Hello,

We build robot lawn mowers and sell them, and their spares, online to owners. We need a new brushless blade motor that drives the blade directly, 20,000 a year. Owners will change it at home, so it has to go in and out by hand, without tools, with no more than 40 N of finger force and no wrong way to fit it. Spares travel in plain cartons and must survive a 1 m drop.

The rating is 26 V, 200 W and 4,000 rpm. The battery swings from 22 to 29 V. Thick grass takes 0.35 N m for 20 minutes at 35 °C, and a clump 0.8 N m for two seconds. The motor must protect itself from overheating. Our three-phase controller needs the rotor's position, and has a latching eight-way socket, two rows at 3 mm pitch. Our earthing lead wants an M4 screw on the case.

The deck is fixed. The body passes a 62 mm opening and may reach 90 mm above the seat. Two hooks, half a turn apart, take lugs 3 mm thick and 17 degrees wide on an 80 mm circle. Two bumps, whose inner faces slope from 44.5 to 38 mm from the centre, stop the motor turning back. Everything must stay within a 120 mm circle and weigh under 0.8 kg.

The 0.3 kg, 280 mm blade has a hub for 15 ribs, 24.6 mm over the tips and 19.2 mm at the root. Its clips close to 19 mm behind a square shoulder 11.7 mm below the seat; the hub ends at 35 mm. Pulling it off takes 100 N, and a blocked blade gives 1 N m. A stone can put 1,200 N sideways on the hub, 24.6 mm below the seat. That must not bend the shaft.

It lives in wet clippings and splashes, but is never submerged.

A small-motor factory will build it, on hand-loaded, single-axis presses. It has nobody to shim or fit pieces.

Regards

# The design

**What the blade asks**

At 4,000 rpm, 0.35 N m is 147 W. I design for 0.40 N m, which is 168 W; with about 24 W of losses the motor then draws 192 W, close to the 200 W rating. No gear is needed.

The hardest load is the stone: 1,200 N at the middle of the hub, far outside the bearings. It sizes the shaft. The long spell in thick grass sizes the winding, because wet clippings rule out a fan and vents.

**Rotor inside, winding against the case**

An outer rotor gives more torque for its size, but here it needs a shell round it. Even in a 60 mm body, a 1.5 mm shell, 1 mm of clearance, a 1.5 mm bell, 3 mm magnets and 0.5 mm of air leave a stator 45 mm across on a central post, so its heat must leave through that post. I put the rotor inside. The stator is then 53 mm across and touches the case.

The rotor is 25 mm across and the stack 30 mm long. At 0.40 N m the shear on its surface is 0.40 / (2 × 14.7 cm³) = 13.6 kPa, modest for neodymium magnets. Four 3 mm arcs sit on a laminated core under a 0.25 mm stainless sleeve, with 0.5 mm of air to the 26 mm bore.

Six teeth carry 80 turns each of 0.53 mm wire. Opposite coils are in parallel and the phases in delta. A coil has 0.59 ohm, which gives 0.2 ohm between leads. I estimate 0.048 N m per ampere warm, so 0.40 N m takes about 8.6 A with friction, and 0.8 N m about 17 A.

**Two cups and a bare band**

A single deep housing would be 63 mm long. With 1 degree of draft its wall grows by 1.1 mm from end to end, on a wall of 1.5 mm. Two shorter cups more than halve that. They clamp the stack between them and leave 12 mm of it bare to the air.

Both are die-cast in A380 aluminium, which suits the mass limit and 20,000 a year. Castings can't hold bearing fits, so the bearing seat and the 53.02 mm spigot of each cup are turned in one holding. Three M3 screws pull the cups together. At 0.8 N m each gives 0.8 / (0.2 × 3 mm) = 1.3 kN, or 4 kN in all.

**A shaft that survives a stone**

The bearings are 59.5 mm apart and the blow lands 37.1 mm ahead of the front one. The rear bearing takes 1,200 × 37.1 / 59.5 = 750 N, and the front one 1,950 N.

Where the shaft leaves the front bearing, it bends with 1,200 N × 33.6 mm = 40.3 N m. At 6 mm that gives 40.3 N m / 21.2 mm³ = 1,900 MPa, beyond any sensible steel. At 8 mm it gives 800 MPa. It peaks at about 940 MPa in the 7.7 mm grinding run-out under the bearing. Stainless 420 hardened to 48 HRC yields at about 1,300 MPa. The shaft has no groove or square step between front bearing and blade.

Bearings are sealed 608s. The front one is fixed between a lip and a circlip. A collar on the shaft pushes against it when the blade is pulled off. The rear one slides on a wave spring, which replaces shims: 9 N/mm × 3.3 mm gives 30 N, and 0.6 mm of stacked-up tolerance changes that by only 5 N.

**The blade's spline**

The ribs are glass-filled polyamide, moulded round a brass insert. Plastic alone on an 8 mm shaft would creep and loosen under a press fit. The insert is pressed onto a knurled shaft end, and its nose reaches the coupler's front face, so that later press forces pass through metal.

**A lock for bare hands**

Screws into the deck need a tool, and a separate sprung latch adds pieces. I mould the latch into an acetal flange. Two steel lugs enter the hooks, and two curved arms of the flange carry catches that drop behind the bumps. Each arm has a tab beside a rigid one. Pinching the pair draws the catch inward, and the rigid tabs then turn the motor out. Lugs and catches repeat after half a turn, so both ways of fitting are right.

A pad on each arm meets the flange after 1.9 mm and limits the bending. Four countersunk M4 screws hold the lugs' plate and the flange to the front cup, through steel sleeves, because acetal would creep under the screws' force.

The stone tips the motor in the deck with 1,200 N × 24.6 mm = 29.5 N m. Tipped toward an arm, where the brim is cut back, the lugs stand about 51 and 14 mm from the pivot, and the farther one takes 29.5 N m × 51 / (51² + 14²) = 540 N. Its root, 11 by 3 mm, then sees about 49 MPa with the hook bearing on the lug's middle. On a case at 100 °C, acetal has about half its strength, so a moulded lug could break and free the motor with its blade turning.

Both lugs are therefore part of one flat steel plate, 3 mm thick, which the flange screws clamp onto their sleeves. If the hot acetal gives it no support, 540 N × 17.5 mm = 9.5 N m bends it beside the screws. On 18 mm of net width that is about 350 MPa, and S500MC steel yields at 500 MPa.

**Sensors, lead and heat**

A ring-shaped board behind the stator joins the winding to the lead and carries three Hall latches, which read a magnet ring on the rotor. Three phases, 5 V, ground and three signals fill the eight contacts. A thermal switch therefore has no wire of its own: at 105 °C it pulls all three signals low, a code that no rotor position gives, and the controller stops.

A phase wire conducts two thirds of the time, so 8.6 A is 7 A rms on a contact good for 13 A. The phases have 1.3 mm² wires and the signals 0.2 mm². A rubber seal closes the lead's window and grips each wire. The plug passes through that window, so the lead can be finished and soldered while the board is loose.

**Processes for the other pieces**

Stator and rotor sheets are stamped from 0.5 mm electrical steel. The lug plate is stamped from 3 mm steel, countersunk and zinc-plated. The end insulators are moulded in flame-retardant glass-filled polyamide, with a 1.2 mm radius for the wire to turn over. The shaft is cold-formed, knurled, turned, hardened and ground; the insert is turned from bar. The rotor's balance rings are stamped from brass, its magnet sleeve is cut from tube, and the lead's seal is moulded in EPDM. Bearings, circlip, spring, screws, magnets, terminal pins and plug are bought.

**Order of assembly and service**

1. Build the rotor on its shaft and stand it on its bare rear end. Press on the front cup's bearing by the inner ring, through the 10.5 mm shaft hole, and then the coupler.
2. Turn it over and lower the wound stator into the front cup, in a guide that resists the magnets.
3. Solder the board to its pins. Press on the rear bearing, which can't pass the board's 13 mm hole, with the insert's nose on the anvil.
4. Pass the plug through the rear cup, close the motor with the tie screws, and add the flange and the lug plate last.

Every press onto the shaft runs straight along it. The flange covers the tie screws, so it comes off first in a repair. The owner changes the whole motor.

**Check against the brief**

- **Speed:** estimated 4,070 rpm cold at 0.40 N m on 26 V; to be tested. It idles at 4,800 rpm and loses 730 rpm to that load, so a flat battery of 22 V leaves 4,800 × 22 / 26 − 730, or about 3,300 rpm. You ask for 4,000 rpm at 26 V only, so that is no miss.
- **20 minutes at 35 °C:** 24 W × 4.5 K/W × 0.6 warms the case by 65 K, to 100 °C. That is only 5 K under the switch; to be tested. The switch sits over a coil, which is hotter than the case, so it may trip before the 20 minutes are up; it must then be moved or set higher. The switch can only signal, so protection from overheating depends on the controller stopping at that code; to be tested with it. So the need that the motor protect itself is missed: thermal cut-offs in two phase leads must break the current if the code is ignored. They end braking too, so they must open only above 105 °C, and above what the hotter winding brings them to in thick grass. That has to be measured, and their room at the board checked. Without a time limit the motor gives about 0.3 N m.
- **0.8 N m for two seconds:** within the 0.9 N m planned at 19 A; to be tested.
- **Stone:** the shaft's nominal stress stays below yield, so it should not bend; the notch effect at the run-out is still to be tested. The front bearing takes 1,950 N against a static rating of about 1,400 N, so it is marked and may run louder. That stays open: may such a blow cost the owner a new motor? If not, the front bearing must be larger, with its seat and journal. The steel lugs and their plate stay below yield too, but plate and flange need a strike test on a hot case.
- **Blade pull and blocked blade:** to be tested, for the grip of the two knurls. The rest is lightly loaded: the 100 N goes through collar, bearing and lip, and 1 N m puts about 90 N on all 15 ribs together.
- **Fitting by hand:** the lock needs no tools and is right either way round. The earthing lead has an M4 thumb screw, since a six-lobe screw would need a driver, so the whole change is made without tools. The screw's head is plastic because the case gets hot, 12 mm across and 8 mm high with the steel collar that clamps the lead, since plastic would creep. Whether it stays tight when turned by hand is to be tested. The finger force is about 34 N by estimate; to be tested. The arm's root corner may reach 62 MPa, close to what acetal bears, so repeated use needs testing too.
- **Deck room:** met, with 60 mm through the opening and 87 mm above the seat, both at the thumb screw's head, and 108 mm across. The lead needs room beyond that: as drawn, its plug lies more than 90 mm above the seat. Please tell me how much room there is, and where your socket sits.
- **Hub:** to be tested. The ribs have the given sizes, but draft thickens the root from 19.2 mm at the front end to 19.6 mm near the shoulder, so the hub's play there decides. If that is under 0.4 mm, the coupler's root must be made smaller. The shoulder and the end lie 11.7 and 35 mm below the seat, as asked.
- **Hooks, socket and earthing screw:** met, to the given sizes. The catches overlap the deck's bumps by about 1 mm, and pinching draws them in by about 2 mm; their hold is to be tested in your deck.
- **Mass:** about 0.74 kg by estimate, of which the steel lug plate is 0.04 kg. That comes close to the 0.8 kg; to be weighed.
- **Drop:** to be tested. At 100 g the 0.2 kg rotor pushes with 200 N, forward onto the collar, backward onto the bearing's press fit and retaining compound.
- **Splashes:** to be tested. The motor is closed but not watertight, and has no drain. Clippings can also pack behind the lug plate, in the flange's recess. If water stays in, the front cup needs a drain; if clippings pack, the recess must be filled or covered.

The model that follows doesn't have the thermal cut-offs yet. Please hold its release until they are in, and until cut-offs, steel lugs and thumb screw are tested.

design.py (build123d, millimetres) builds the pieces and their assembly, and ends with product, the parts list, where each made piece names the folder of its shop programs. Its other words: bodies: what moves as one, the first standing still; joins: how the copies of a body hold; joints: a tree, each at 0 in the pose drawn; flexible: thin and springy; stops: copies that meet at the end of a range; cables: drawn only; order: each copy with the way it comes from, and how far; show: about six seconds of the product at work; stands: false if it is held, hung or bolted down; mounted: what a wall, door or bench holds; set: formed after fitting; part_of: the larger machine; in_place: wound, tied or threaded where it sits; limbs: a latch, tab or flap that bends as part of its piece; yearly: how many are made in a year; spec: the ratings, loads, sizes and flows of such a product; aside: pushed off its place meanwhile; drives: what moves each axis; tools: tool points with their payload; tolerances: datums, sizes and fits that matter, by piece. Part 1 of 2:

FILE: design.py
"""Brushless blade motor of a robot lawn mower, 26 V 200 W, with bayonet flange and spline coupler.

The motor's own frame: z runs along the shaft toward the blade, and z = 0 is the face of the front cup."""

import math

from build123d import *


# Body: two die-cast cups on the stator stack
BODY_D = 56
FRONT_CUP_L = 25
BAND_L = 12  # bare stack between the cups
REAR_CUP_L = 26
CUP_EDGE_R = 2
CUP_FLOOR = 2.5
CUP_ROOM_D, REAR_ROOM_D = 50.6, 51.2  # at the shoulder that the stack stands on
OUTER_DRAFT, INNER_DRAFT, REAR_DRAFT = 1, 2.5, 2  # of the castings
CAST_STEP = 0.15  # where two parts of a die's core meet
CAST_R, POCKET_R, POCKET_FLOOR_R = 1, 1.4, 0.7  # inside corners
STOCK = 0.5  # on faces that are turned
LEAD_IN = 0.4  # chamfer of seats and shaft ends
SPIGOT_PLAY = 0.02
PILOT_D, PILOT_H, PILOT_EDGE_R = 25, 1, 0.3
SHAFT_HOLE_D = 10.5
HUB_D = 26
HUB_RELIEF_D = 18  # clears the bearing's inner ring
HUB_RELIEF = 0.5
RIB_W = 2
REAR_BOSS_D, REAR_BOSS_H, REAR_BOSS_FLOOR = 25.5, 10, 1.7  # the rear bearing's closed pocket

# Screws
MOUNT_PCD, MOUNT_COUNT, MOUNT_ANGLE = 36, 4, 45
MOUNT_D, MOUNT_PITCH, MOUNT_L = 4, 0.7, 16  # M4
MOUNT_BOSS_D = 7.4
MOUNT_CORE_D, MOUNT_CORE_TIP_D = 3.1, 2.5  # cast hole, drilled out for the tap
SINK_D, SINK_HEAD_D, SCREW_EDGE_R = 9.4, 8.4, 0.3  # ISO 14581 countersunk head of 90 degrees: its cone's full width, and the head's own
SINK_H = (SINK_D - MOUNT_D) / 2
LOBE_D, LOBE_ROOT_D, LOBE_DEPTH = 4, 2.85, 1.6  # ISO 10664 six-lobe socket 20
LIMITER_D, LIMITER_BORE, LIMITER_GRIP = 6.5, 4.5, 0.1  # steel sleeves from the front cup to the lug plate take the screws' force
LIMITER_BOSS_D = 9.4  # the flange's bosses round them, by which the plate holds the flange
TIE_PCD, TIE_COUNT, TIE_ANGLE = 49, 3, 60
TIE_D, TIE_PITCH, TIE_L = 3, 0.5, 45  # M3
TIE_HEAD_D, TIE_HEAD_H, TIE_KEY, TIE_THREADED = 5.5, 3, 2.5, 18  # ISO 4762
TIE_HOLE_D = 3.4
TIE_NOTCH_W, TIE_NOTCH_DEPTH, NOTCH_FLOOR_R = 6.8, 7, 0.6
TIE_BOSS_D, TIE_SEAT_D = 5.4, 10.2
TIE_THREAD_L, TIE_DRILL_L = 6.5, 8.5
BOND_R, BOND_ANGLE, BOND_L = 23.8, -36, 6  # bonding screw, M4, for a lead of the mower
THUMB_D, THUMB_H, THUMB_COLLAR_D, THUMB_COLLAR_T, THUMB_GRIP = 12, 8, 8, 2, 0.8  # it is turned by hand
BOND_BOSS_H, BOND_CORE_L, BOND_THREAD_L, BOND_DRILL_L = 8, 7, 7.8, 8.9

# Bearings and their rings
BEARING_BORE, BEARING_D, BEARING_W = 8, 22, 7  # ISO 15, 608
INNER_RING_D, BEARING_GAP, BEARING_EDGE = 12.5, 0.05, 0.3
BALL_D, BALL_PCD = 3.97, 15
SEAT_GRIP, SLIDE_PLAY = 0.02, 0.02  # the front bearing is pressed in, and the rear one floats
CLIP_T, CLIP_LUG, CLIP_B, CLIP_HOLE, CLIP_GAP = 1, 4.2, 2.5, 2, 5.1  # DIN 472 22 x 1
CLIP_GROOVE_D, CLIP_GROOVE_W, CLIP_EDGE = 23, 1.1, 1.5
WAVE_OD, WAVE_ID, WAVE_T, WAVE_TURNS, WAVE_H = 21.6, 17.8, 0.25, 4, 3  # crest-to-crest spring: 6.3 high when free, 1 when solid, 9 N/mm
WAVE_PRESS = 0.2  # it is drawn so far into the bearing that it presses

# Stator: six teeth
STATOR_D = 53
SHEET_T, SHEETS = 0.5, 60  # stator and rotor packs are gauged under the press, and held to their length within 0.25 by a sheet more or less
TEETH = 6
STATOR_BORE = 26
TOOTH_W, TOOTH_FROM, TOOTH_TO = 7, 13.9, 20.7
SLOT_FLOOR, SLOT_MOUTH, SLOT_CORNER_R = 22.5, 2.2, 0.3
NOTCH_W = 3.7
SEAM_W, SEAM_DEPTH, SEAM_ANGLE = 1.2, 0.3, 30  # two grooves for the weld

# Slot liners, end insulators and coils
LINER_T, INSULATOR_DRAFT = 0.25, 0.5
END_PLATE_D, END_PLATE_BORE, END_PLATE_T, END_NOTCH_D = 49.6, 26.2, 1.6, 6  # its notches clock each cup by the tie screws' bosses
END_NOTCH_DRAFT = 3  # the notches widen up the outer walls, as the cast bosses do
CROWN_R = 1.2  # the wire turns over this radius at the tooth's four corners
PEG_L, PEG_PLAY = 2.5, 0.05  # three pegs set an insulator on the stack, and stop up the notches that have no screw
WALL_T, WALL_CORNER_R, INNER_WALL_W, OUTER_WALL_W = 1, 0.3, 12.4, 15
WALL_ROOT_R = WALL_T / 2  # where walls and posts meet the end plate and the teeth
INNER_WALL_H, OUTER_WALL_H, BOARD_STAND = 5.6, 7, 9.5
STAKE_R, STAKE_POST_D, STAKE_D, STAKE_HEAD_D, STAKE_HEAD_H, STAKE_HOLE_D = 22.4, 2.8, 1.5, 2.8, 0.6, 1.8
TERMINAL_R, TERMINAL_D, TERMINAL_L, TERMINAL_POINT, TERMINAL_HOLE_D = 23.5, 1, 11, 0.3, 1.3
POST_T, POST_W, POST_H, POST_FLOOR = 2.4, 3, 4, 1.2  # the terminal pins stand in these, behind each slot
BACKING_FROM, BACKING_TO, BACKING_W = 22.7, 24.5, 6  # the post under the board, where the lead's seal presses
WIRE_D, WIRE_PITCH = 0.53, 0.6
COIL_BUILD = (3.5, 3.9, 4.2, 4.6, 4.9, 5, 5, 5, 5, 5)  # height of 80 turns, from the bore outward; it leaves a lane of 1.8 mm for the winding needle
COIL_PLAY = 0.03
WRAP_H = 1.2  # two turns round a terminal pin

# Rotor: four poles
POLES = 4
CORE_D, CORE_BORE = 18.3, 10
KEY_W, KEY_H = 1.2, 0.8  # ribs of the core that space the magnets
MAGNET_T, MAGNET_L, MAGNET_ANGLE, GLUE = 3, 29, 81, 0.05
SLEEVE_D, SLEEVE_T = 25, 0.25  # precision tube, drawn on a mandrel
RING_D, RING_T = 24.1, 2.5  # balance rings; each rotor is balanced by drilling them where it needs it, and those holes are left out
SENSOR_RING_D, SENSOR_RING_BORE, SENSOR_RING_T = 24, 10.1, 4  # magnetised on the finished rotor, its four poles in line with the arcs

# Shaft
SHAFT_D = 8
COLLAR_D = 11.5
KNURL_GRIP, LAND_PLAY = 0.1, 0.05  # a knurl's crests stand over its bore, and the plain land that leads it in lies under
STUB_D, STUB_L, STUB_LAND, STUB_CHAMFER, STUB_CONE = 7.5, 21, 3.5, 1.2, 0.8
RELIEF_R, RELIEF_DEPTH = 0.5, 0.15  # round run-out for the grinding wheel
CENTRE_D = 2  # 60 degree centre holes

# Spline coupler: the blade's hub has the maker's own 15-rib spline
COUPLER_Z, COUPLER_L = 13.5, 29.5
COUPLER_D, COUPLER_ROOT_D, NECK_D = 24.6, 19.2, 16.6
SHOULDER_Z, GROOVE_Z, GROOVE_RAMP = 6.2, 8.7, 1.5  # the shoulder is square behind, where the blade's clips catch
RIBS, RIB_TIP_W, RIB_ROOT_W, RIB_BEVEL, RIB_ANGLE = 15, 1.7, 2, 2.7, 9
COUPLER_DRAFT, NECK_DRAFT, NECK_R = 0.5, 3, 0.8
DIMPLES, DIMPLE_D, DIMPLE_PCD, DIMPLE_DEPTH, DIMPLE_ANGLE = 3, 1.6, 12.8, 1.2, 79
NOSE_D, NOSE_EDGE, WELL_D, WELL_DEPTH = 3.8, 0.4, 6.6, 1.6  # the insert's nose stands in a well
INSERT_D, INSERT_L, INSERT_EDGE = 12, 26.5, 1
INSERT_COLLAR_D, INSERT_COLLAR_FROM, INSERT_COLLAR_TO = 15.5, 9.5, 13
INSERT_BORE_L, INSERT_DRILL_D, INSERT_DRILL_L = 20.2, 7.3, 20.8  # the shaft's tip stops in the drill's cone

# Bayonet flange: lugs and catches mate with the maker's own deck opening
FLOOR_T = 3.7
RECESS_D, RECESS_DRAFT, RECESS_EDGE_R = 47.6, 5, 3
DISH_WALL, DISH_EDGE_R = 3.2, 2.5
FLOOR_R, ROOT_R = 0.5, 1  # inside corners of the recess, and of the brim and arms
BRIM_D, BRIM_BACK, BRIM_T = 74, 8, 4
PILOT_PLAY = 0.2
FLANGE_DRAFT, FLANGE_EDGE_R, LUG_EDGE_R, GRIP_EDGE_R = 1, 1.1, 0.5, 0.7
CORNER_MORE = 0.3  # a corner's radius over that of the edge which runs round it
LUG_D, LUG_FROM, LUG_TO, LUG_T = 80, 45, 62, 3
LUG_ANGLE = (LUG_FROM + LUG_TO) / 2
PLATE_D, PLATE_ARM_W, PLATE_PLAY, PLATE_REST = 46.8, 18, 0.2, 0.1  # the steel plate of the lugs; it rests on the sleeves, just clear of the brim's pockets
WAIST_D, WAIST_FROM = 62.6, -36  # the brim is cut back beside the arms
ARM_R, ARM_W, ARM_FROM, ARM_TO, ARM_H = 34.6, 3.5, -63, -0.5, 6.5  # a rib on a shelf as wide as the lugs
GRIP_ANGLE, GRIP_FROM, GRIP_TO, GRIP_W, GRIP_H = 20.5, 25.2, 46.2, 5.3, 14.5  # rigid tabs
TAB_ANGLE, TAB_SIDE, TAB_FROM, TAB_TO, TAB_H, TAB_EDGE_R = 11, -9.5, 34.6, 53.5, 12, 1.2  # tabs on the arms; the finger's side lies off their ray
RIGHT_TAB_W, LEFT_TAB_W = 4.3, 7.3
BLEND_R = 5  # from the shelf into the tab
CATCH_FOOT, CATCH_TIP, CATCH_H = 45.4, 39, 7  # each tab's catch points to the back
CATCH_T, CATCH_RAMP = 2.4, 1
CATCH_FLANK = TAB_SIDE + RIGHT_TAB_W  # the same on both tabs, so that the motor locks either way round
CORED_WALL, CORE_R = 1.6, 0.6  # the thick tabs are hollow from behind
LATCH_SWING = 4.9  # to the stop pad
STOP_X, STOP_FROM, STOP_TO = 33.2, -5, 1.4  # a flat pad inside each arm, which meets the waist at the end of the travel

# Sensor board
BOARD_D, BOARD_HOLE_D, BOARD_T, BOARD_NOTCH_D = 49.6, 13, 1.6, 7.4
BOARD_CORNER_R = 1.5  # the notches' corners clear the cast radii beside the rear cup's bosses
HALL_R, HALL_ANGLE = 10.3, 75  # halfway from a tooth to a slot, as a delta winding needs
SWITCH_R, SWITCH_ANGLE = 17.5, 120  # the thermal switch, over a coil

# Lead and plug
LEAD_R = 18.9  # where it leaves the rear cup
WINDOW_W, WINDOW_L, WINDOW_INNER_R, WINDOW_OUTER_R = 10.6, 15, 1.2, 4  # in the rear cup's floor; the plug passes through it
SEAL_SQUEEZE, SEAL_GRIP, SEAL_LEDGE, SEAL_NOSE, SEAL_EDGE_R = 0.5, 0.15, 1, 1.5, 1  # the rubber seal that fills the window and grips each wire
PHASE_D, SIGNAL_D = 2, 1  # 1.3 and 0.2 mm2, insulated for 125 C
HOSE_D, HOSE_T = 6.8, 0.4
PLUG_PITCH, PLUG_COLUMNS, PLUG_BODY_L, SILO_W, SILO_L = 3, 4, 7.3, 2.5, 6.7  # Micro-Fit+ 3.0 receptacle, 2 x 4
PLUG_WALL, PLUG_CELL, LATCH_W, LATCH_T, LATCH_GAP = 0.45, 2.3, 3.4, 1.1, 1
PLUG_RIM, PLUG_RIM_L, SILO_KEY = 0.4, 1, 0.6
LATCH_WEB, LATCH_PAD, LATCH_PAD_H, BARB_L, BARB_H = (5, 6.5), (1, 2.5, 3.5), 0.8, 1.3, 0.6
PLUG_AT, PLUG_TURN = (-6, -14, -92), (126, -75, -12)

# Places along the shaft
STACK_L = SHEETS * SHEET_T
BODY_L = FRONT_CUP_L + BAND_L + REAR_CUP_L
STACK_FRONT = -17
STACK_REAR = STACK_FRONT - STACK_L
FRONT_BEARING_Z = -1 - BEARING_W  # its rear face
FRONT_HUB_Z = FRONT_BEARING_Z - CLIP_GROOVE_W - CLIP_EDGE
BOSS_Z = -9  # the ends of the front cup's screw bosses, 1 clear of the winding
REAR_SHOULDER = BODY_L + STACK_REAR  # above the rear cup's back
WAVE_SEAT = CUP_FLOOR - BEARING_W - WAVE_H  # from the rear cup's back
REAR_BEARING_Z = -BODY_L + WAVE_SEAT + WAVE_H
COLLAR_Z = STACK_FRONT + RING_T
KNURL_Z = STACK_REAR - RING_T
SENSOR_RING_Z = KNURL_Z - SENSOR_RING_T
BOARD_Z = STACK_REAR - BOARD_STAND - BOARD_T
SEAL_LEDGE_Z = CUP_FLOOR - SEAL_SQUEEZE  # from the rear cup's back
SLEEVE_L = STACK_L + RING_T
COIL_FROM, COIL_TO, COIL_FLANK = TOOTH_FROM + LINER_T, TOOTH_TO - LINER_T, TOOTH_W / 2 + LINER_T
UP = (Align.CENTER, Align.CENTER, Align.MIN)
OUTWARD = (Align.MIN, Align.CENTER)


def tan(degrees):
    return math.tan(math.radians(degrees))


def polar(radius, degrees):
    return radius * math.cos(math.radians(degrees)), radius * math.sin(math.radians(degrees))


def corners(sketch, *points):
    """The sketch's vertices nearest to these points."""
    return [sketch.vertices().sort_by_distance((*p, 0))[0] for p in points]


def section(points, radii=None):
    """A half section (radius, z) to revolve about z; radii rounds the corners of those numbers."""
    with BuildSketch() as half:
        Polygon(*points, align=None)
        for k, radius in (radii or {}).items():
            fillet(corners(half, points[k]), radius)
    return Plane.XZ * half.sketch


def sector(inner, outer, start, end):
    """Part of a ring, between two radii and two angles."""
    with BuildSketch() as ring:
        with BuildLine():
            for radius in (inner, outer):
                CenterArc((0, 0), radius, start, end - start)
            for angle in (start, end):
                Line(polar(inner, angle), polar(outer, angle))
        make_face()
    return ring.sketch


def drafted(outline, z, height, angle, edge_r=0):
    """An outline at z, drawn up (or down) with draft, its far edges rounded."""
    with BuildPart() as solid:
        extrude(Pos(0, 0, z) * outline, abs(height), dir=(0, 0, math.copysign(1, height)))
        draft(solid.faces().filter_by(Axis.Z, reverse=True), Plane.XY.offset(z), math.copysign(angle, height))
        if edge_r:
            fillet(solid.edges().group_by(Axis.Z)[-1 if height > 0 else 0], edge_r)
    return solid.part


def drilled(diameter, depth, point):
    """A blind hole from z = 0 toward +z, which ends in the drill's point."""
    with BuildPart() as hole:
        revolve(section([(0, 0), (diameter / 2, 0), (diameter / 2, depth), (0, depth + diameter / 2 / tan(point / 2))]), Axis.Z)
    return hole.part


def bar(start, end, width, corner_r, angle=0, offset=0):
    """A rounded rectangle along the ray at that angle."""
    with BuildSketch() as outline:
        with Locations(Rot(0, 0, angle) * Pos(start, offset)):
            RectangleRounded(end - start, width, corner_r, align=OUTWARD)
    return outline.sketch


def rounded_sector(inner, outer, start, end, corner_r):
    with BuildSketch() as outline:
        add(sector(inner, outer, start, end))
        fillet(outline.vertices(), corner_r)
    return outline.sketch


# ---------------------------------------------------------------- flange and coupler


def flange_sides():
    return PolarLocations(0, 2)


def tab_cores(grow=0.0):
    """The pockets that hollow the thick tabs from behind, their walls moved out by grow."""
    wall, corner_r = CORED_WALL - grow, CORE_R + grow
    grip = bar(RECESS_D / 2 + DISH_WALL + CORED_WALL - grow, GRIP_TO - wall, GRIP_W - 2 * wall, corner_r, GRIP_ANGLE)
    near, far, beyond = CATCH_FLANK - grow, TAB_SIDE + LEFT_TAB_W - wall, CATCH_FOOT + CORE_R - grow
    with BuildSketch() as left:  # beside the catch, and beyond it
        add(bar(ARM_R + ARM_W - grow, TAB_TO - wall, far - near, corner_r, TAB_ANGLE + 180, (near + far) / 2))
        add(bar(beyond, TAB_TO - wall, LEFT_TAB_W - 2 * wall, corner_r, TAB_ANGLE + 180, TAB_SIDE + LEFT_TAB_W / 2))
    with BuildPart() as pockets:
        with flange_sides():
            add(drafted(grip, BRIM_BACK, GRIP_H - wall - CORE_R, FLANGE_DRAFT))
        add(drafted(left.sketch, BRIM_BACK, TAB_H - wall - CORE_R, FLANGE_DRAFT))
    return pockets.part


def catch():
    """A tooth behind a tab, not yet turned onto the tab's ray. Its ramp rides over a bump of the deck, and its square flank then stands behind the bump."""
    with BuildPart() as tooth:
        for z, reach, inset in ((BRIM_BACK, CATCH_FOOT, 0), (BRIM_BACK - CATCH_H, CATCH_TIP, CATCH_H * tan(FLANGE_DRAFT))):
            inner, front, back = TAB_FROM + TAB_EDGE_R + CORNER_MORE + inset, CATCH_FLANK - inset, CATCH_FLANK - CATCH_T + inset
            with BuildSketch(Plane.XY.offset(z)):
                Polygon((inner, back), (reach - CATCH_RAMP, back), (reach, front), (inner, front), align=None)
        loft()
    return tooth.part


def shelf_outline(corner_r):
    """An arm's shelf, which blends into its tab and ends inside it."""
    inside = RIGHT_TAB_W - 2 * CORNER_MORE
    with BuildSketch() as shelf:
        add(rounded_sector(ARM_R + 1, LUG_D / 2, ARM_FROM + 1, ARM_TO, corner_r))
        add(bar(ARM_R + 1, LUG_D / 2 + 1.5 * BLEND_R, inside, corner_r, TAB_ANGLE, TAB_SIDE + RIGHT_TAB_W / 2))
        fillet(corners(shelf, polar(LUG_D / 2, TAB_ANGLE + math.degrees(math.asin((TAB_SIDE + CORNER_MORE) / (LUG_D / 2))))), BLEND_R)
    return shelf.sketch


def make_flange():
    front = BRIM_BACK + BRIM_T
    corner_r, lug_r = FLANGE_EDGE_R + CORNER_MORE, LUG_EDGE_R + CORNER_MORE
    with BuildSketch() as brim:
        Circle(BRIM_D / 2)
        with flange_sides():
            add(sector(WAIST_D / 2, LUG_D, WAIST_FROM, GRIP_ANGLE), mode=Mode.SUBTRACT)
        fillet(brim.vertices().filter_by(lambda v: math.hypot(v.X, v.Y) < WAIST_D / 2 + 1), ROOT_R)
        fillet(brim.vertices().filter_by(lambda v: math.hypot(v.X, v.Y) > BRIM_D / 2 - 0.01 and abs(v.Y) > 1), corner_r)
    with BuildPart() as flange:
        add(drafted(brim.sketch, BRIM_BACK, BRIM_T, FLANGE_DRAFT, FLANGE_EDGE_R))
        dish = RECESS_D / 2 + DISH_WALL
        back = [(0, 0), (dish - FLOOR_T * tan(RECESS_DRAFT), 0), (dish + (BRIM_BACK - FLOOR_T) * tan(RECESS_DRAFT), BRIM_BACK), (dish + DISH_WALL, BRIM_BACK), (0, front)]
        revolve(section(back, {1: DISH_EDGE_R, 2: ROOT_R}), Axis.Z)
        mouth = RECESS_D / 2 + (front - FLOOR_T) * tan(RECESS_DRAFT)
        recess = [(0, FLOOR_T), (RECESS_D / 2, FLOOR_T), (mouth, front), (WAIST_D / 2, front), (WAIST_D / 2, front + 1), (0, front + 1)]
        revolve(section(recess, {1: FLOOR_R, 2: RECESS_EDGE_R}), Axis.Z, mode=Mode.SUBTRACT)
        with flange_sides():
            add(drafted(bar(MOUNT_PCD / 2, LUG_D / 2, PLATE_ARM_W + 2 * PLATE_PLAY, lug_r, LUG_ANGLE), front + 1, BRIM_BACK - PLATE_REST - front - 1, FLANGE_DRAFT), mode=Mode.SUBTRACT)  # pocket for the lug plate's arm
            add(drafted(shelf_outline(lug_r), BRIM_BACK, LUG_T, FLANGE_DRAFT, LUG_EDGE_R))  # latch arm
            add(drafted(rounded_sector(ARM_R, ARM_R + ARM_W, ARM_FROM, ARM_TO + 1, corner_r), BRIM_BACK, ARM_H, FLANGE_DRAFT, FLANGE_EDGE_R))
            add(drafted(bar(STOP_X, ARM_R + ARM_W / 2, STOP_TO - STOP_FROM, lug_r, offset=(STOP_FROM + STOP_TO) / 2), BRIM_BACK, LUG_T, FLANGE_DRAFT))  # stop pad
            add(drafted(bar(GRIP_FROM, GRIP_TO, GRIP_W, GRIP_EDGE_R + CORNER_MORE, GRIP_ANGLE), BRIM_BACK, GRIP_H, FLANGE_DRAFT, GRIP_EDGE_R))
        for angle, width in ((TAB_ANGLE, RIGHT_TAB_W), (TAB_ANGLE + 180, LEFT_TAB_W)):
            add(drafted(bar(TAB_FROM, TAB_TO, width, TAB_EDGE_R + CORNER_MORE, angle, TAB_SIDE + width / 2), BRIM_BACK, TAB_H, FLANGE_DRAFT, TAB_EDGE_R))
            add(catch(), rotation=(0, 0, angle))
        add(tab_cores(), mode=Mode.SUBTRACT)
        pilot = (PILOT_D + PILOT_PLAY) / 2
        Cone(pilot, pilot + FLOOR_T * tan(FLANGE_DRAFT), FLOOR_T, align=UP, mode=Mode.SUBTRACT)
        with Locations((0, 0, FLOOR_T)), mount_places():
            Cone(LIMITER_BOSS_D / 2 + (BRIM_BACK - FLOOR_T) * tan(FLANGE_DRAFT), LIMITER_BOSS_D / 2, BRIM_BACK - FLOOR_T, align=UP)
        with Locations((0, 0, BRIM_BACK)), mount_places():
            CounterSinkHole((LIMITER_D - LIMITER_GRIP) / 2, LIMITER_D / 2 + LEAD_IN / 2, BRIM_BACK, counter_sink_angle=60)  # seats of the steel sleeves
    return flange.part


def make_lug_plate():
    """Flat steel with both bayonet lugs, clamped by the flange screws."""
    corner_r = LUG_EDGE_R + CORNER_MORE
    with BuildPart() as plate:
        with BuildSketch():
            Circle(PLATE_D / 2)
            with flange_sides():
                add(bar(0, LUG_D / 2, PLATE_ARM_W, corner_r, LUG_ANGLE))
            Circle(BRIM_D / 2, mode=Mode.INTERSECT)
            with flange_sides():
                add(rounded_sector(WAIST_D / 2, LUG_D / 2, LUG_FROM, LUG_TO, corner_r))
            Circle((PILOT_D + PILOT_PLAY) / 2, mode=Mode.SUBTRACT)  # it passes over the coupler
        extrude(amount=LUG_T)
        with Locations((0, 0, LUG_T)), mount_places():
            CounterSinkHole(LIMITER_BORE / 2, SINK_D / 2, counter_sink_angle=90)
    return plate.part


def insert_outline():
    """The insert's outside (radius, z), from its open end to its nose."""
    body, collar, nose = INSERT_D / 2, INSERT_COLLAR_D / 2, NOSE_D / 2
    return [(body, 0), (body, INSERT_COLLAR_FROM - (collar - body)), (collar, INSERT_COLLAR_FROM), (collar, INSERT_COLLAR_TO), (body, INSERT_COLLAR_TO + collar - body),
            (body, INSERT_L - INSERT_EDGE), (body - INSERT_EDGE, INSERT_L), (nose, INSERT_L), (nose, COUPLER_L - NOSE_EDGE), (nose - NOSE_EDGE, COUPLER_L)]


def make_insert():
    """Knurled outside; reamed for the shaft's knurled end."""
    bore = STUB_D / 2
    with BuildPart() as insert:
        revolve(section([*insert_outline(), (0, COUPLER_L), (0, INSERT_BORE_L), (bore, INSERT_BORE_L), (bore, LEAD_IN / 2), (bore + LEAD_IN / 2, 0)]), Axis.Z)
        add(drilled(INSERT_DRILL_D, INSERT_DRILL_L, 118), mode=Mode.SUBTRACT)
    return insert.part


def make_coupler():
    tip, root, lean = COUPLER_D / 2, COUPLER_ROOT_D / 2, tan(COUPLER_DRAFT)
    rib_l = COUPLER_L - GROOVE_Z
    outside = [(NECK_D / 2 - SHOULDER_Z * tan(NECK_DRAFT) / 2, 0), (NECK_D / 2 + SHOULDER_Z * tan(NECK_DRAFT) / 2, SHOULDER_Z), (tip, SHOULDER_Z),
               (tip - (COUPLER_L - RIB_BEVEL - SHOULDER_Z) * lean, COUPLER_L - RIB_BEVEL), (root, COUPLER_L)]
    with BuildSketch() as spline:
        Circle(root + rib_l * lean)
        with PolarLocations(0, RIBS):
            foot, top = RIB_ROOT_W / 2 + rib_l * lean / 2, RIB_TIP_W / 2 + rib_l * lean / 2
            Polygon((root - 0.5, -foot), (tip + 0.5, -top), (tip + 0.5, top), (root - 0.5, foot), align=None)
    with BuildPart() as coupler:
        add(drafted(spline.sketch, GROOVE_Z, rib_l, COUPLER_DRAFT))
        revolve(section([(0, 0), (tip + 1, 0), (tip + 1, GROOVE_Z), (tip, GROOVE_Z), (root, GROOVE_Z + GROOVE_RAMP), (0, GROOVE_Z + GROOVE_RAMP)]), Axis.Z)  # the shoulder, on which the grooves run out
        revolve(section([(0, 0), *outside[:-1], (root + 0.1, COUPLER_L), (0, COUPLER_L)], {1: NECK_R, 2: NECK_R}), Axis.Z, mode=Mode.INTERSECT)
        revolve(section([(0, 0), *insert_outline(), (0, COUPLER_L)]), Axis.Z, mode=Mode.SUBTRACT)
        with Locations((0, 0, COUPLER_L - WELL_DEPTH)):
            Cone(WELL_D / 2 - WELL_DEPTH * tan(RECESS_DRAFT), WELL_D / 2, WELL_DEPTH, align=UP, mode=Mode.SUBTRACT)
        with Locations((0, 0, COUPLER_L - DIMPLE_DEPTH)), PolarLocations(DIMPLE_PCD / 2, DIMPLES, DIMPLE_ANGLE - RIB_ANGLE):
            Cone(DIMPLE_D / 2 - DIMPLE_DEPTH * tan(RECESS_DRAFT), DIMPLE_D / 2, DIMPLE_DEPTH, align=UP, mode=Mode.SUBTRACT)
    return coupler.part


# ---------------------------------------------------------------- cups


def tie_places():
    return PolarLocations(TIE_PCD / 2, TIE_COUNT, TIE_ANGLE)


def mount_places():
    return PolarLocations(MOUNT_PCD / 2, MOUNT_COUNT, MOUNT_ANGLE)


def cup_room(diameter, boss_d):
    """A cup's hollow in plan, with the bosses of the tie screws standing in from its wall."""
    with BuildSketch() as room:
        Circle(diameter / 2)
        with tie_places():
            Circle(boss_d / 2, mode=Mode.SUBTRACT)
        fillet(room.vertices(), 2 * CAST_R)
    return room.sketch


def spigot_section(shoulder, rim, stock):
    """The seat of the stack, open toward rim: as turned, or with stock and draft as cast."""
    way, seat = math.copysign(1, rim - shoulder), (STATOR_D + SPIGOT_PLAY) / 2
    if stock:
        return section([(0, shoulder + way * stock), (seat - stock - abs(rim - shoulder) * tan(INNER_DRAFT), shoulder + way * stock), (seat - stock, rim + way * stock), (0, rim + way * stock)])
    return section([(0, shoulder), (seat, shoulder), (seat, rim - way * LEAD_IN), (seat + LEAD_IN, rim), (BODY_D, rim), (BODY_D, rim + way), (0, rim + way)])


def front_cup_casting():
    rim, face_r = -FRONT_CUP_L - STOCK, BODY_D / 2 - FRONT_CUP_L * tan(OUTER_DRAFT)
    lip, slope = FRONT_BEARING_Z + BEARING_W, tan(INNER_DRAFT)
    low_d = CUP_ROOM_D - 2 * (BOSS_Z - STACK_FRONT) * slope - 4 * CAST_STEP
    with BuildSketch() as pockets:  # between hub, screw bosses and wall
        Circle(low_d / 2)
        Circle(HUB_D / 2 + 2 * CAST_STEP, mode=Mode.SUBTRACT)
        with mount_places():
            Circle(MOUNT_BOSS_D / 2, mode=Mode.SUBTRACT)
            Rectangle(MOUNT_BOSS_D, MOUNT_BOSS_D, align=(Align.MAX, Align.CENTER), mode=Mode.SUBTRACT)
            Rectangle(MOUNT_BOSS_D + 1, RIB_W, align=OUTWARD, mode=Mode.SUBTRACT)
        with tie_places():
            Circle(TIE_SEAT_D / 2, mode=Mode.SUBTRACT)
        add(pockets.faces().filter_by(lambda face: face.area < MOUNT_BOSS_D), mode=Mode.SUBTRACT)  # too small to core
        offset(amount=-POCKET_R)
        offset(amount=POCKET_R)
    with BuildPart() as cup:
        revolve(section([(0, PILOT_H), (PILOT_D / 2 - PILOT_H * slope, PILOT_H), (PILOT_D / 2, 0), (face_r, 0), (BODY_D / 2 + STOCK * tan(OUTER_DRAFT), rim), (0, rim)], {1: PILOT_EDGE_R, 3: CUP_EDGE_R}), Axis.Z)
        revolve(spigot_section(STACK_FRONT, -FRONT_CUP_L, STOCK), Axis.Z, mode=Mode.SUBTRACT)
        add(drafted(cup_room(CUP_ROOM_D, TIE_BOSS_D), STACK_FRONT - STOCK, BOSS_Z - STACK_FRONT + STOCK, INNER_DRAFT), mode=Mode.SUBTRACT)
        with Locations((0, 0, FRONT_HUB_Z)):
            Cone(HUB_D / 2, HUB_D / 2 + (BOSS_Z - FRONT_HUB_Z) * slope, BOSS_Z - FRONT_HUB_Z, align=UP)  # bearing hub
        for pocket in pockets.faces():
            add(drafted(pocket, BOSS_Z, -CUP_FLOOR - BOSS_Z, INNER_DRAFT, POCKET_FLOOR_R), mode=Mode.SUBTRACT)
        bore = BEARING_D / 2 - STOCK / 2
        revolve(section([(0, FRONT_HUB_Z), (bore, FRONT_HUB_Z), (bore - (lip - FRONT_HUB_Z) * slope, lip - STOCK), (HUB_RELIEF_D / 2, lip - STOCK), (HUB_RELIEF_D / 2 - 0.2, lip + HUB_RELIEF),
                         (SHAFT_HOLE_D / 2 + 0.1, lip + HUB_RELIEF), (SHAFT_HOLE_D / 2, PILOT_H), (0, PILOT_H)]), Axis.Z, mode=Mode.SUBTRACT)
        with BuildSketch(mode=Mode.PRIVATE) as notch:  # for the tie screws' heads
            with Locations((TIE_NOTCH_W / 2, 0)):
                SlotCenterToCenter(TIE_NOTCH_W, TIE_NOTCH_W + 2 * TIE_NOTCH_DEPTH * slope)
        with tie_places():
            add(drafted(notch.sketch, 0, -TIE_NOTCH_DEPTH, INNER_DRAFT, NOTCH_FLOOR_R), mode=Mode.SUBTRACT)
        with Locations((0, 0, BOSS_Z)), mount_places():
            Cone(MOUNT_CORE_D / 2, MOUNT_CORE_TIP_D / 2, -BOSS_Z, align=UP, mode=Mode.SUBTRACT)
    return cup.part


def front_seat():
    """The front bearing's bore (radius, z) from the hub's end to the lip."""
    bore = (BEARING_D - SEAT_GRIP) / 2
    return [(bore + LEAD_IN, FRONT_HUB_Z), (bore, FRONT_HUB_Z + LEAD_IN), (bore, FRONT_BEARING_Z + BEARING_W)]


def make_front_cup():
    with BuildPart() as cup:
        add(front_cup_casting())
        revolve(spigot_section(STACK_FRONT, -FRONT_CUP_L, 0), Axis.Z, mode=Mode.SUBTRACT)
        revolve(section([(0, FRONT_HUB_Z), *front_seat(), (0, FRONT_BEARING_Z + BEARING_W)]), Axis.Z, mode=Mode.SUBTRACT)  # 22 N7 for a 608 bearing
        with Locations((0, 0, FRONT_BEARING_Z - CLIP_GROOVE_W)):
            Cylinder(CLIP_GROOVE_D / 2, CLIP_GROOVE_W, align=UP, mode=Mode.SUBTRACT)  # DIN 472 groove
        with mount_places():
            Hole(MOUNT_D / 2, -BOSS_Z + 1)  # M4
        with tie_places():
            Hole(TIE_HOLE_D / 2, -STACK_FRONT + 1)
    return cup.part


def lead_window(grow=0.0, ledge=0.0):
    """The lead's opening in the rear cup, its sides moved out by grow; ledge widens it at both ends and toward the shaft."""
    inner, outer, half = LEAD_R - WINDOW_W / 2 - grow - ledge, LEAD_R + WINDOW_W / 2 + grow, WINDOW_L / 2 + grow + ledge
    with BuildSketch() as window:
        with Locations((inner, 0)):
            Rectangle(outer - inner, 2 * half, align=OUTWARD)
        fillet(corners(window, (inner, half), (inner, -half)), WINDOW_INNER_R + grow)
        fillet(corners(window, (outer, half), (outer, -half)), WINDOW_OUTER_R + grow + ledge)
    return window.sketch


def rear_cup_casting():
    """Its back is z = 0, and it opens toward +z."""
    rim, back_r = REAR_CUP_L + STOCK, BODY_D / 2 - REAR_CUP_L * tan(OUTER_DRAFT)
    boss, bore, floor = REAR_BOSS_D / 2, BEARING_D / 2 - STOCK / 2, REAR_BOSS_FLOOR - REAR_BOSS_H
    outside = [(0, -REAR_BOSS_H), (boss - REAR_BOSS_H * tan(REAR_DRAFT), -REAR_BOSS_H), (boss, 0), (back_r, 0), (BODY_D / 2 + STOCK * tan(OUTER_DRAFT), rim), (0, rim)]
    pocket = [(0, floor), (HUB_RELIEF_D / 2 - 1, floor), (HUB_RELIEF_D / 2 - 0.6, WAVE_SEAT + STOCK), (bore - (CUP_FLOOR - WAVE_SEAT) * tan(INNER_DRAFT), WAVE_SEAT + STOCK), (bore, CUP_FLOOR), (0, CUP_FLOOR)]
    with BuildSketch() as bond_boss:
        with Locations(polar(BOND_R, BOND_ANGLE)):
            Circle(MOUNT_BOSS_D / 2)
    with BuildPart() as cup:
        revolve(section(outside, {1: CAST_R, 2: POCKET_FLOOR_R, 3: CUP_EDGE_R}), Axis.Z)
        add(drafted(bond_boss.sketch, CUP_EDGE_R, -CUP_EDGE_R - BOND_BOSS_H, OUTER_DRAFT))  # boss of the bonding screw
        revolve(spigot_section(REAR_SHOULDER, REAR_CUP_L, STOCK), Axis.Z, mode=Mode.SUBTRACT)
        add(drafted(cup_room(REAR_ROOM_D, TIE_BOSS_D), REAR_SHOULDER + STOCK, CUP_FLOOR - REAR_SHOULDER - STOCK, REAR_DRAFT, STOCK), mode=Mode.SUBTRACT)
        revolve(section(pocket), Axis.Z, mode=Mode.SUBTRACT)
        add(drafted(lead_window(), 0, CUP_FLOOR + STOCK, -INNER_DRAFT), mode=Mode.SUBTRACT)
        with Locations((*polar(BOND_R, BOND_ANGLE), -BOND_BOSS_H)):
            Cone(MOUNT_CORE_D / 2, MOUNT_CORE_TIP_D / 2, BOND_CORE_L, align=UP, mode=Mode.SUBTRACT)
    return cup.part


def rear_seat():
    """The rear bearing's bore (radius, z) from the cup's floor to the wave spring's seat."""
    bore = (BEARING_D + SLIDE_PLAY) / 2
    return [(bore + LEAD_IN, CUP_FLOOR), (bore, CUP_FLOOR - LEAD_IN), (bore, WAVE_SEAT)]


def make_rear_cup():
    with BuildPart() as cup:
        add(rear_cup_casting())
        revolve(spigot_section(REAR_SHOULDER, REAR_CUP_L, 0), Axis.Z, mode=Mode.SUBTRACT)
        revolve(section([(0, CUP_FLOOR), *rear_seat(), (0, WAVE_SEAT)]), Axis.Z, mode=Mode.SUBTRACT)  # sliding seat of a 608 bearing
        with Locations((0, 0, REAR_SHOULDER)), tie_places():
            Hole(TIE_D / 2, TIE_THREAD_L)  # M3
            add(drilled(TIE_D - TIE_PITCH, TIE_DRILL_L, 140), rotation=(180, 0, 0), mode=Mode.SUBTRACT)
        with Locations((*polar(BOND_R, BOND_ANGLE), -BOND_BOSS_H)):
            Cylinder(MOUNT_D / 2, BOND_THREAD_L, align=UP, mode=Mode.SUBTRACT)  # M4
            add(drilled(MOUNT_D - MOUNT_PITCH, BOND_DRILL_L, 140), mode=Mode.SUBTRACT)
    return cup.part


# ---------------------------------------------------------------- stator


def slot_outline(inset=0.0, mouth=0.0):
    """A winding slot about +x, between two teeth, its walls moved in by inset; mouth opens it toward the rotor."""
    half = 180 / TEETH
    near, far, flank = TOOTH_FROM + inset, TOOTH_TO - inset, TOOTH_W / 2 + inset
    side = [Vector(u, v).rotate(Axis.Z, -half) for u, v in ((near, near * tan(half)), (near, flank), (far, flank), (far, far * tan(half)))]
    with BuildSketch() as slot:
        Polygon(*[(p.X, p.Y) for p in side], *[(p.X, -p.Y) for p in side[2:0:-1]], align=None)
        Rectangle(SLOT_FLOOR - inset, STATOR_D, align=OUTWARD, mode=Mode.INTERSECT)
        if not inset:
            fillet(corners(slot, *[(p.X, way * p.Y) for p in side[1:3] for way in (1, -1)]), SLOT_CORNER_R)
        if mouth:
            with Locations((STATOR_BORE / 2 - 1, 0)):
                Rectangle(TOOTH_TO - STATOR_BORE / 2, mouth, align=OUTWARD)
    return slot.sketch


def slot_places():
    return PolarLocations(0, TEETH, 180 / TEETH)


def stator_outline():
    with BuildSketch() as sheet:
        Circle(STATOR_D / 2)
        Circle(STATOR_BORE / 2, mode=Mode.SUBTRACT)
        with slot_places():
            add(slot_outline(mouth=SLOT_MOUTH), mode=Mode.SUBTRACT)
        with PolarLocations(TIE_PCD / 2 + NOTCH_W / 2, TEETH):  # the tie screws lie in every second notch
            SlotCenterToCenter(NOTCH_W, NOTCH_W, mode=Mode.SUBTRACT)
        with PolarLocations(STATOR_D / 2 + SEAM_W / 2 - SEAM_DEPTH, 2, SEAM_ANGLE):
            Circle(SEAM_W / 2, mode=Mode.SUBTRACT)
    return sheet.sketch


def make_stator_lamination():
    with BuildPart() as lamination:
        extrude(stator_outline(), SHEET_T)
    return lamination.part


def make_slot_liner():
    with BuildPart() as liner:
        with BuildSketch():
            add(slot_outline())
            add(slot_outline(LINER_T, SLOT_MOUTH), mode=Mode.SUBTRACT)
        extrude(amount=STACK_L)
    return liner.part


def insulator(inner_wall_h, posts=()):
    """It lies on the stack at z = 0, over the ends of the slot liners: three pegs below, and above it the crowned teeth and the walls that hold the coils."""
    peg_w, top = NOTCH_W - 2 * PEG_PLAY, BOARD_STAND + 1
    with BuildSketch() as plate:
        add(cup_room(END_PLATE_D, END_NOTCH_D))
        Circle(END_PLATE_BORE / 2, mode=Mode.SUBTRACT)
    with BuildPart() as winding_room:
        with BuildSketch():
            with slot_places():
                add(slot_outline(LINER_T, SLOT_MOUTH))
            with PolarLocations(COIL_FROM, TEETH):
                Rectangle(COIL_TO - COIL_FROM, 2 * (COIL_FLANK + WALL_T), align=OUTWARD)
        extrude(amount=top)
        draft(winding_room.faces().filter_by(Axis.Z, reverse=True), Plane.XY, -INSULATOR_DRAFT)
    with BuildPart() as tooth:  # crowned with the winding radius
        with BuildSketch(Plane.YZ.offset(COIL_FROM - WALL_T / 2)) as crown:
            Rectangle(2 * COIL_FLANK, END_PLATE_T, align=(Align.CENTER, Align.MIN))
            fillet(crown.vertices().group_by(Axis.Y)[-1], CROWN_R)
        extrude(amount=COIL_TO - COIL_FROM + WALL_T)
    with BuildSketch() as peg:
        with Locations((TIE_PCD / 2 + NOTCH_W / 2, 0)):
            SlotCenterToCenter(NOTCH_W, peg_w)
        Circle(STATOR_D / 2 - PEG_PLAY, mode=Mode.INTERSECT)
    with BuildPart() as part:
        Cylinder(STATOR_D / 2, END_PLATE_T, align=UP)
        with PolarLocations(0, TEETH):
            for start, width, height in ((COIL_FROM - WALL_T, INNER_WALL_W, inner_wall_h), (COIL_TO, OUTER_WALL_W, OUTER_WALL_H)):
                add(drafted(bar(start, start + WALL_T, width, WALL_CORNER_R), 0, height, INSULATOR_DRAFT))
        for post in posts:
            add(post)
        floor = part.faces().filter_by(Plane.XY).group_by(Axis.Z)[1][0]
        fillet([edge for root in floor.inner_wires() for edge in root.edges()], WALL_ROOT_R)
        extrude(plate.sketch, top, mode=Mode.INTERSECT)
        with Locations((0, 0, END_PLATE_T)), tie_places():
            Cone(END_NOTCH_D / 2, END_NOTCH_D / 2 + OUTER_WALL_H * tan(END_NOTCH_DRAFT), OUTER_WALL_H, align=UP, mode=Mode.SUBTRACT)  # room for the cups' bosses
        add(winding_room.part, mode=Mode.SUBTRACT)
        with PolarLocations(0, TEETH):
            add(tooth.part)
        fillet(part.edges(Select.NEW).filter_by(lambda edge: edge.center().Z > 0.01), WALL_ROOT_R)  # each tooth runs into both its walls with a radius
        with PolarLocations(0, TIE_COUNT):
            add(drafted(peg.sketch, 0, -PEG_L, INSULATOR_DRAFT))
    return part.part


def make_front_insulator():
    return insulator(INNER_WALL_H)


def stake_places():
    """Behind the two pegs that lie away from the lead, so that the board goes on one way only."""
    return PolarLocations(STAKE_R, 2, 360 / TIE_COUNT, 720 / TIE_COUNT)


def terminal_places():
    return PolarLocations(TERMINAL_R, TEETH, 180 / TEETH)


def rear_insulator_body():
    """With the posts of the terminal pins and of the stakes, and one that backs the board where the lead's seal presses."""
    with BuildPart() as posts:
        with terminal_places():
            add(drafted(bar(-POST_T / 2, POST_T / 2, POST_W, WALL_CORNER_R), END_PLATE_T, POST_H - END_PLATE_T, INSULATOR_DRAFT))
        add(drafted(bar(BACKING_FROM, BACKING_TO, BACKING_W, WALL_CORNER_R), END_PLATE_T, BOARD_STAND - END_PLATE_T, INSULATOR_DRAFT))
        with Locations((0, 0, END_PLATE_T)), stake_places():
            Cone(STAKE_POST_D / 2 + BOARD_STAND * tan(INSULATOR_DRAFT), STAKE_POST_D / 2, BOARD_STAND - END_PLATE_T, align=UP)
    with BuildPart() as part:
        add(insulator(BOARD_STAND, posts.solids()))
        with Locations((0, 0, POST_H)), terminal_places():
            Hole(TERMINAL_D / 2, POST_H - POST_FLOOR)
    return part.part


def make_rear_insulator():
    """The board stands on its inner walls, under two heat-staked heads."""
    with BuildPart() as part:
        add(rear_insulator_body())
        with Locations((0, 0, BOARD_STAND)), stake_places():
            Cylinder(STAKE_D / 2, BOARD_T, align=UP)
            with Locations((0, 0, BOARD_T)):
                Cylinder(STAKE_HEAD_D / 2, STAKE_HEAD_H, align=UP)
    return part.part


def make_terminal_pin():
    with BuildPart() as pin:
        Cylinder(TERMINAL_D / 2, TERMINAL_L, align=UP)
        chamfer(pin.edges().filter_by(GeomType.CIRCLE), TERMINAL_POINT)
    return pin.part


def make_coil():
    """The winding round the tooth on +x, the middle of the stack at z = 0; the turns are drawn as one body."""
    flank, end, corner_r = COIL_FLANK + COIL_PLAY, STACK_L / 2 + END_PLATE_T + COIL_PLAY, CROWN_R + COIL_PLAY
    near = (TOOTH_FROM + TOOTH_TO - len(COIL_BUILD) * WIRE_PITCH) / 2
    last = near + (len(COIL_BUILD) - 0.5) * WIRE_PITCH
    with BuildPart() as coil:
        for column, height in enumerate(COIL_BUILD):
            under = height - WIRE_D / 2  # to the middle of the top turn
            x, body = near + column * WIRE_PITCH, under - 3 * COIL_PLAY
            with BuildSketch(Plane.YZ.offset(x)):
                RectangleRounded(2 * (flank + body), 2 * (end + body), body + corner_r)
                RectangleRounded(2 * flank, 2 * end, corner_r, mode=Mode.SUBTRACT)
            extrude(amount=WIRE_PITCH)
            with BuildSketch(mode=Mode.PRIVATE) as turn:
                RectangleRounded(2 * (flank + under), 2 * (end + under), under + corner_r)
            path = (Plane.YZ.offset(x + WIRE_PITCH / 2) * turn.sketch_local).wire()
            with BuildSketch(Plane(path @ 0, z_dir=path % 0)):
                Circle(WIRE_D / 2)
            sweep(path=path)
        ends = coil.faces().filter_by(Axis.X).group_by(Axis.X)
        fillet([edge for end_face in (*ends[0], *ends[-1]) for edge in end_face.inner_wires()[0].edges()], WALL_ROOT_R)  # the end turns lie on the radii at the walls
        for level, side in enumerate((-1, 1)):  # the wire comes from the terminal pin on one side, and goes on round that on the other
            x, y = polar(TERMINAL_R, side * 180 / TEETH)
            z = -STACK_L / 2 - POST_H - (level + 0.5) * (WRAP_H + COIL_PLAY)
            with BuildSketch(Plane((last - WIRE_D / 5, side * CROWN_R, z), z_dir=(0, side, 0))):
                Circle(WIRE_D / 2)
            extrude(amount=abs(y) - CROWN_R - (TERMINAL_D + WIRE_D) / 2)
            with Locations((x, y, z)):
                Cylinder(TERMINAL_D / 2 + WIRE_PITCH, WRAP_H)
                Cylinder(TERMINAL_D / 2, WRAP_H, mode=Mode.SUBTRACT)
    return coil.part


# ---------------------------------------------------------------- rotor


def shaft_outline(ground=0.0, knurled=True):
    """The shaft (radius, z) from its rear end to its tip; ground is the stock left on the journals. Until they are knurled, the seats have the size of their lands."""
    journal, collar = SHAFT_D / 2 + ground, COLLAR_D / 2
    seat, seat_land, stub, stub_land = [(bore + more) / 2 for bore in (CORE_BORE, STUB_D) for more in (KNURL_GRIP if knurled else -LAND_PLAY, -LAND_PLAY)]
    shoulder, tip = REAR_BEARING_Z + BEARING_W, COUPLER_Z + STUB_L
    return [(SHAFT_D / 2 - LEAD_IN, REAR_BEARING_Z), (journal, REAR_BEARING_Z + LEAD_IN + ground), (journal, shoulder),
            (seat_land - LEAD_IN / 2, shoulder), (seat_land, shoulder + LEAD_IN), (seat_land, KNURL_Z), (seat, KNURL_Z + LEAD_IN / 2), (seat, COLLAR_Z),
            (collar, COLLAR_Z), (collar, FRONT_BEARING_Z), (journal, FRONT_BEARING_Z), (journal, COUPLER_Z - STUB_CONE * (journal - stub) / (SHAFT_D / 2 - stub)),
            (stub, COUPLER_Z), (stub, tip - STUB_LAND - LEAD_IN / 2), (stub_land, tip - STUB_LAND), (stub_land, tip - STUB_CHAMFER), (stub_land - LEAD_IN, tip)]


def make_shaft():
    """Knurled under the rotor core and in the coupler; journals 8 k5 for 608 bearings. It has no groove or square step between the front bearing and the blade."""
    outline = shaft_outline()
    end, tip, centre = outline[0][1], outline[-1][1], CENTRE_D / 2 / tan(30)
    with BuildPart() as shaft:
        revolve(section([(0, end + centre), (CENTRE_D / 2, end), *outline, (CENTRE_D / 2, tip), (0, tip - centre)]), Axis.Z)
        for z, side in ((FRONT_BEARING_Z, 1), (REAR_BEARING_Z + BEARING_W, -1)):
            middle = SHAFT_D / 2 - RELIEF_DEPTH + RELIEF_R
            revolve(section([(SHAFT_D / 2 - RELIEF_DEPTH, z), (middle, z), (middle, z + side * RELIEF_R), (SHAFT_D / 2 - RELIEF_DEPTH, z + side * RELIEF_R)]), Axis.Z)
            with Locations((0, 0, z + side * RELIEF_R)):
                Torus(middle, RELIEF_R, mode=Mode.SUBTRACT)  # run-out at the shoulder
    return shaft.part


def make_rotor_lamination():
    with BuildPart() as lamination:
        with BuildSketch():
            Circle(CORE_D / 2)
            with PolarLocations(CORE_D / 2, POLES, 180 / POLES):
                RectangleRounded(2 * KEY_H, KEY_W, SHEET_T / 2)
            Circle(CORE_BORE / 2, mode=Mode.SUBTRACT)
        extrude(amount=SHEET_T)
    return lamination.part


def make_magnet():
    inner = CORE_D / 2 + GLUE
    with BuildPart() as magnet:
        extrude(sector(inner, inner + MAGNET_T, -MAGNET_ANGLE / 2, MAGNET_ANGLE / 2), MAGNET_L, dir=(0, 0, 1))
    return magnet.part


def make_magnet_sleeve():
    with BuildPart() as sleeve:
        with BuildSketch():
            Circle(SLEEVE_D / 2)
            Circle(SLEEVE_D / 2 - SLEEVE_T, mode=Mode.SUBTRACT)
        extrude(amount=SLEEVE_L)
    return sleeve.part


def make_balance_ring():
    with BuildPart() as ring:
        Cylinder(RING_D / 2, RING_T, align=UP)
        with Locations((0, 0, RING_T)):
            CounterSinkHole(CORE_BORE / 2, CORE_BORE / 2 + LEAD_IN, counter_sink_angle=90)
    return ring.part


def make_sensor_magnet():
    with BuildPart() as ring:
        Cylinder(SENSOR_RING_D / 2, SENSOR_RING_T, align=UP)
        Hole(SENSOR_RING_BORE / 2)
    return ring.part

# ---------------------------------------------------------------- standard parts


def make_inner_ring():
    with BuildPart() as ring:
        Cylinder(INNER_RING_D / 2, BEARING_W, align=UP)
        Hole(BEARING_BORE / 2)
        chamfer(ring.edges().filter_by(GeomType.CIRCLE).sort_by(SortBy.RADIUS)[:2], BEARING_EDGE)
        with Locations((0, 0, BEARING_W / 2)):
            Torus(BALL_PCD / 2, BALL_D / 2, mode=Mode.SUBTRACT)  # raceway
    return ring.part


def make_outer_ring():
    """With its seals, and its balls drawn as one ring."""
    with BuildPart() as ring:
        Cylinder(BEARING_D / 2, BEARING_W, align=UP)
        Hole(INNER_RING_D / 2 + BEARING_GAP)
        with Locations((0, 0, BEARING_W / 2)):
            Torus(BALL_PCD / 2, BALL_D / 2 - SLIDE_PLAY)
        with Locations((0, 0, 0), (0, 0, BEARING_W - BEARING_EDGE)):
            Cylinder(HUB_RELIEF_D / 2, BEARING_EDGE, align=UP, mode=Mode.SUBTRACT)  # the seals lie below the rings' faces
    return ring.part


def make_circlip():
    outer = CLIP_GROOVE_D / 2
    reach, across = outer - CLIP_LUG + CLIP_HOLE, CLIP_GAP / 2 + CLIP_HOLE
    turn = math.asin(across / reach)
    with BuildPart() as ring:
        with BuildSketch() as flat:
            Circle(outer + CLIP_B)
            with Locations((0, -0.2 * CLIP_B)):
                Circle(outer - 0.8 * CLIP_B, mode=Mode.SUBTRACT)  # it thins toward its lugs
            with Locations(Rot(0, 0, math.degrees(turn)) * Pos(-CLIP_GAP / 4, -outer)):
                Rectangle(2 * CLIP_HOLE + CLIP_GAP / 2, 2 * CLIP_LUG)
            mirror(about=Plane.YZ)
            Circle(outer, mode=Mode.INTERSECT)
            Rectangle(CLIP_GAP, 2 * outer, align=(Align.CENTER, Align.MAX), mode=Mode.SUBTRACT)
            fillet(flat.vertices(), 0.2 * CLIP_B)
            with Locations(*[(side * across, -reach * math.cos(turn)) for side in (-1, 1)]):
                Circle(CLIP_HOLE / 2, mode=Mode.SUBTRACT)  # for the pliers
        extrude(amount=CLIP_T)
    return ring.part


def make_wave_spring():
    """One flat wire with three and a half waves a turn; its turns are drawn as closed rings."""
    rise = (WAVE_H + WAVE_PRESS - WAVE_T / 4) / WAVE_TURNS
    wave = (rise - 0.75 * WAVE_T) / 2
    rims = [Edge.make_spline([(*polar(d / 2, a), wave + wave * math.cos(math.radians(3 * a))) for a in range(0, 360, 10)], periodic=True) for d in (WAVE_ID, WAVE_OD)]
    with BuildPart() as ring:
        extrude(Face.make_surface_from_curves(*rims), amount=WAVE_T, dir=(0, 0, 1))
    with BuildPart() as spring:
        for turn in range(WAVE_TURNS):
            with Locations(Pos(0, 0, turn * rise) * Rot(0, 0, 60 * turn)):
                add(ring.part)
    return spring.part


def make_limiter():
    with BuildPart() as sleeve:
        Cylinder(LIMITER_D / 2, BRIM_BACK, align=UP)
        chamfer(sleeve.edges().filter_by(GeomType.CIRCLE), LEAD_IN / 2)
        Hole(LIMITER_BORE / 2)
    return sleeve.part


def make_flange_screw():
    """M4 six-lobe countersunk screw, the top of its head at z = 0."""
    shank, head = MOUNT_D / 2, SINK_HEAD_D / 2
    with BuildSketch() as socket:
        Circle(LOBE_D / 2)
        with PolarLocations(LOBE_ROOT_D / 2 + LOBE_D / 6, 6):
            Circle(LOBE_D / 6, mode=Mode.SUBTRACT)
    with BuildPart() as screw:
        revolve(section([(0, -MOUNT_L), (shank - LEAD_IN, -MOUNT_L), (shank, LEAD_IN - MOUNT_L), (shank, -SINK_H), (head, head - SINK_D / 2), (head, 0), (0, 0)]), Axis.Z)
        extrude(socket.sketch, -LOBE_DEPTH, mode=Mode.SUBTRACT)
    return screw.part


def make_bonding_screw():
    """M4 thumb screw: its steel collar bears on z = 0, under a fluted plastic head."""
    shank, collar, head = MOUNT_D / 2, THUMB_COLLAR_D / 2, THUMB_D / 2
    with BuildPart() as screw:
        revolve(section([(0, -BOND_L), (shank - LEAD_IN, -BOND_L), (shank, LEAD_IN - BOND_L), (shank, 0), (collar, 0), (collar, THUMB_COLLAR_T), (head, THUMB_COLLAR_T),
                         (head, THUMB_H), (0, THUMB_H)], {7: SCREW_EDGE_R}), Axis.Z)
        with PolarLocations(head + THUMB_GRIP / 2, 8):
            Cylinder(THUMB_GRIP, THUMB_H + 1, align=UP, mode=Mode.SUBTRACT)
    return screw.part


def make_tie_screw():
    with BuildPart() as screw:
        revolve(section([(0, -TIE_L), (TIE_D / 2 - LEAD_IN, -TIE_L), (TIE_D / 2, LEAD_IN - TIE_L), (TIE_D / 2, 0), (TIE_HEAD_D / 2, 0), (TIE_HEAD_D / 2, TIE_HEAD_H), (0, TIE_HEAD_H)], {5: SCREW_EDGE_R}), Axis.Z)
        with BuildSketch(Plane.XY.offset(TIE_HEAD_H)):
            RegularPolygon(TIE_KEY / 2, 6, major_radius=False)
        extrude(amount=-TIE_HEAD_H * 0.55, mode=Mode.SUBTRACT)
    return screw.part


# ---------------------------------------------------------------- board, lead and plug

# Each wire: its name, diameter and colour, its pad and its place in the bundle (both from the lead's axis), and its cell in the plug (column, row).
WIRES = [
    ("U", PHASE_D, "black", (1.9, 3.2), polar(1.85, 66), (2, 0)),
    ("V", PHASE_D, "black", (2.2, 0), polar(1.85, 0), (3, 0)),
    ("W", PHASE_D, "black", (1.9, -3.2), polar(1.85, -66), (3, 1)),
    ("+5V", SIGNAL_D, "black", (-1.8, 3.6), polar(2.2, 120), (1, 0)),
    ("HALL_A", SIGNAL_D, "black", (-3.2, 2.0), polar(2.2, 155), (0, 0)),
    ("HALL_B", SIGNAL_D, "black", (-1.8, 0), polar(0.5, 180), (2, 1)),
    ("HALL_C", SIGNAL_D, "black", (-3.2, -2.0), polar(2.2, 205), (0, 1)),
    ("GND", SIGNAL_D, "black", (-1.8, -3.6), polar(2.2, 240), (1, 1)),
]
PHASE_HOLE_D, SIGNAL_HOLE_D = 1.7, 0.8


def board_outline():
    with BuildSketch() as board:
        Circle(BOARD_D / 2)
        with tie_places():
            Circle(BOARD_NOTCH_D / 2, mode=Mode.SUBTRACT)
        fillet(board.vertices(), BOARD_CORNER_R)
        Circle(BOARD_HOLE_D / 2, mode=Mode.SUBTRACT)
    return board.sketch
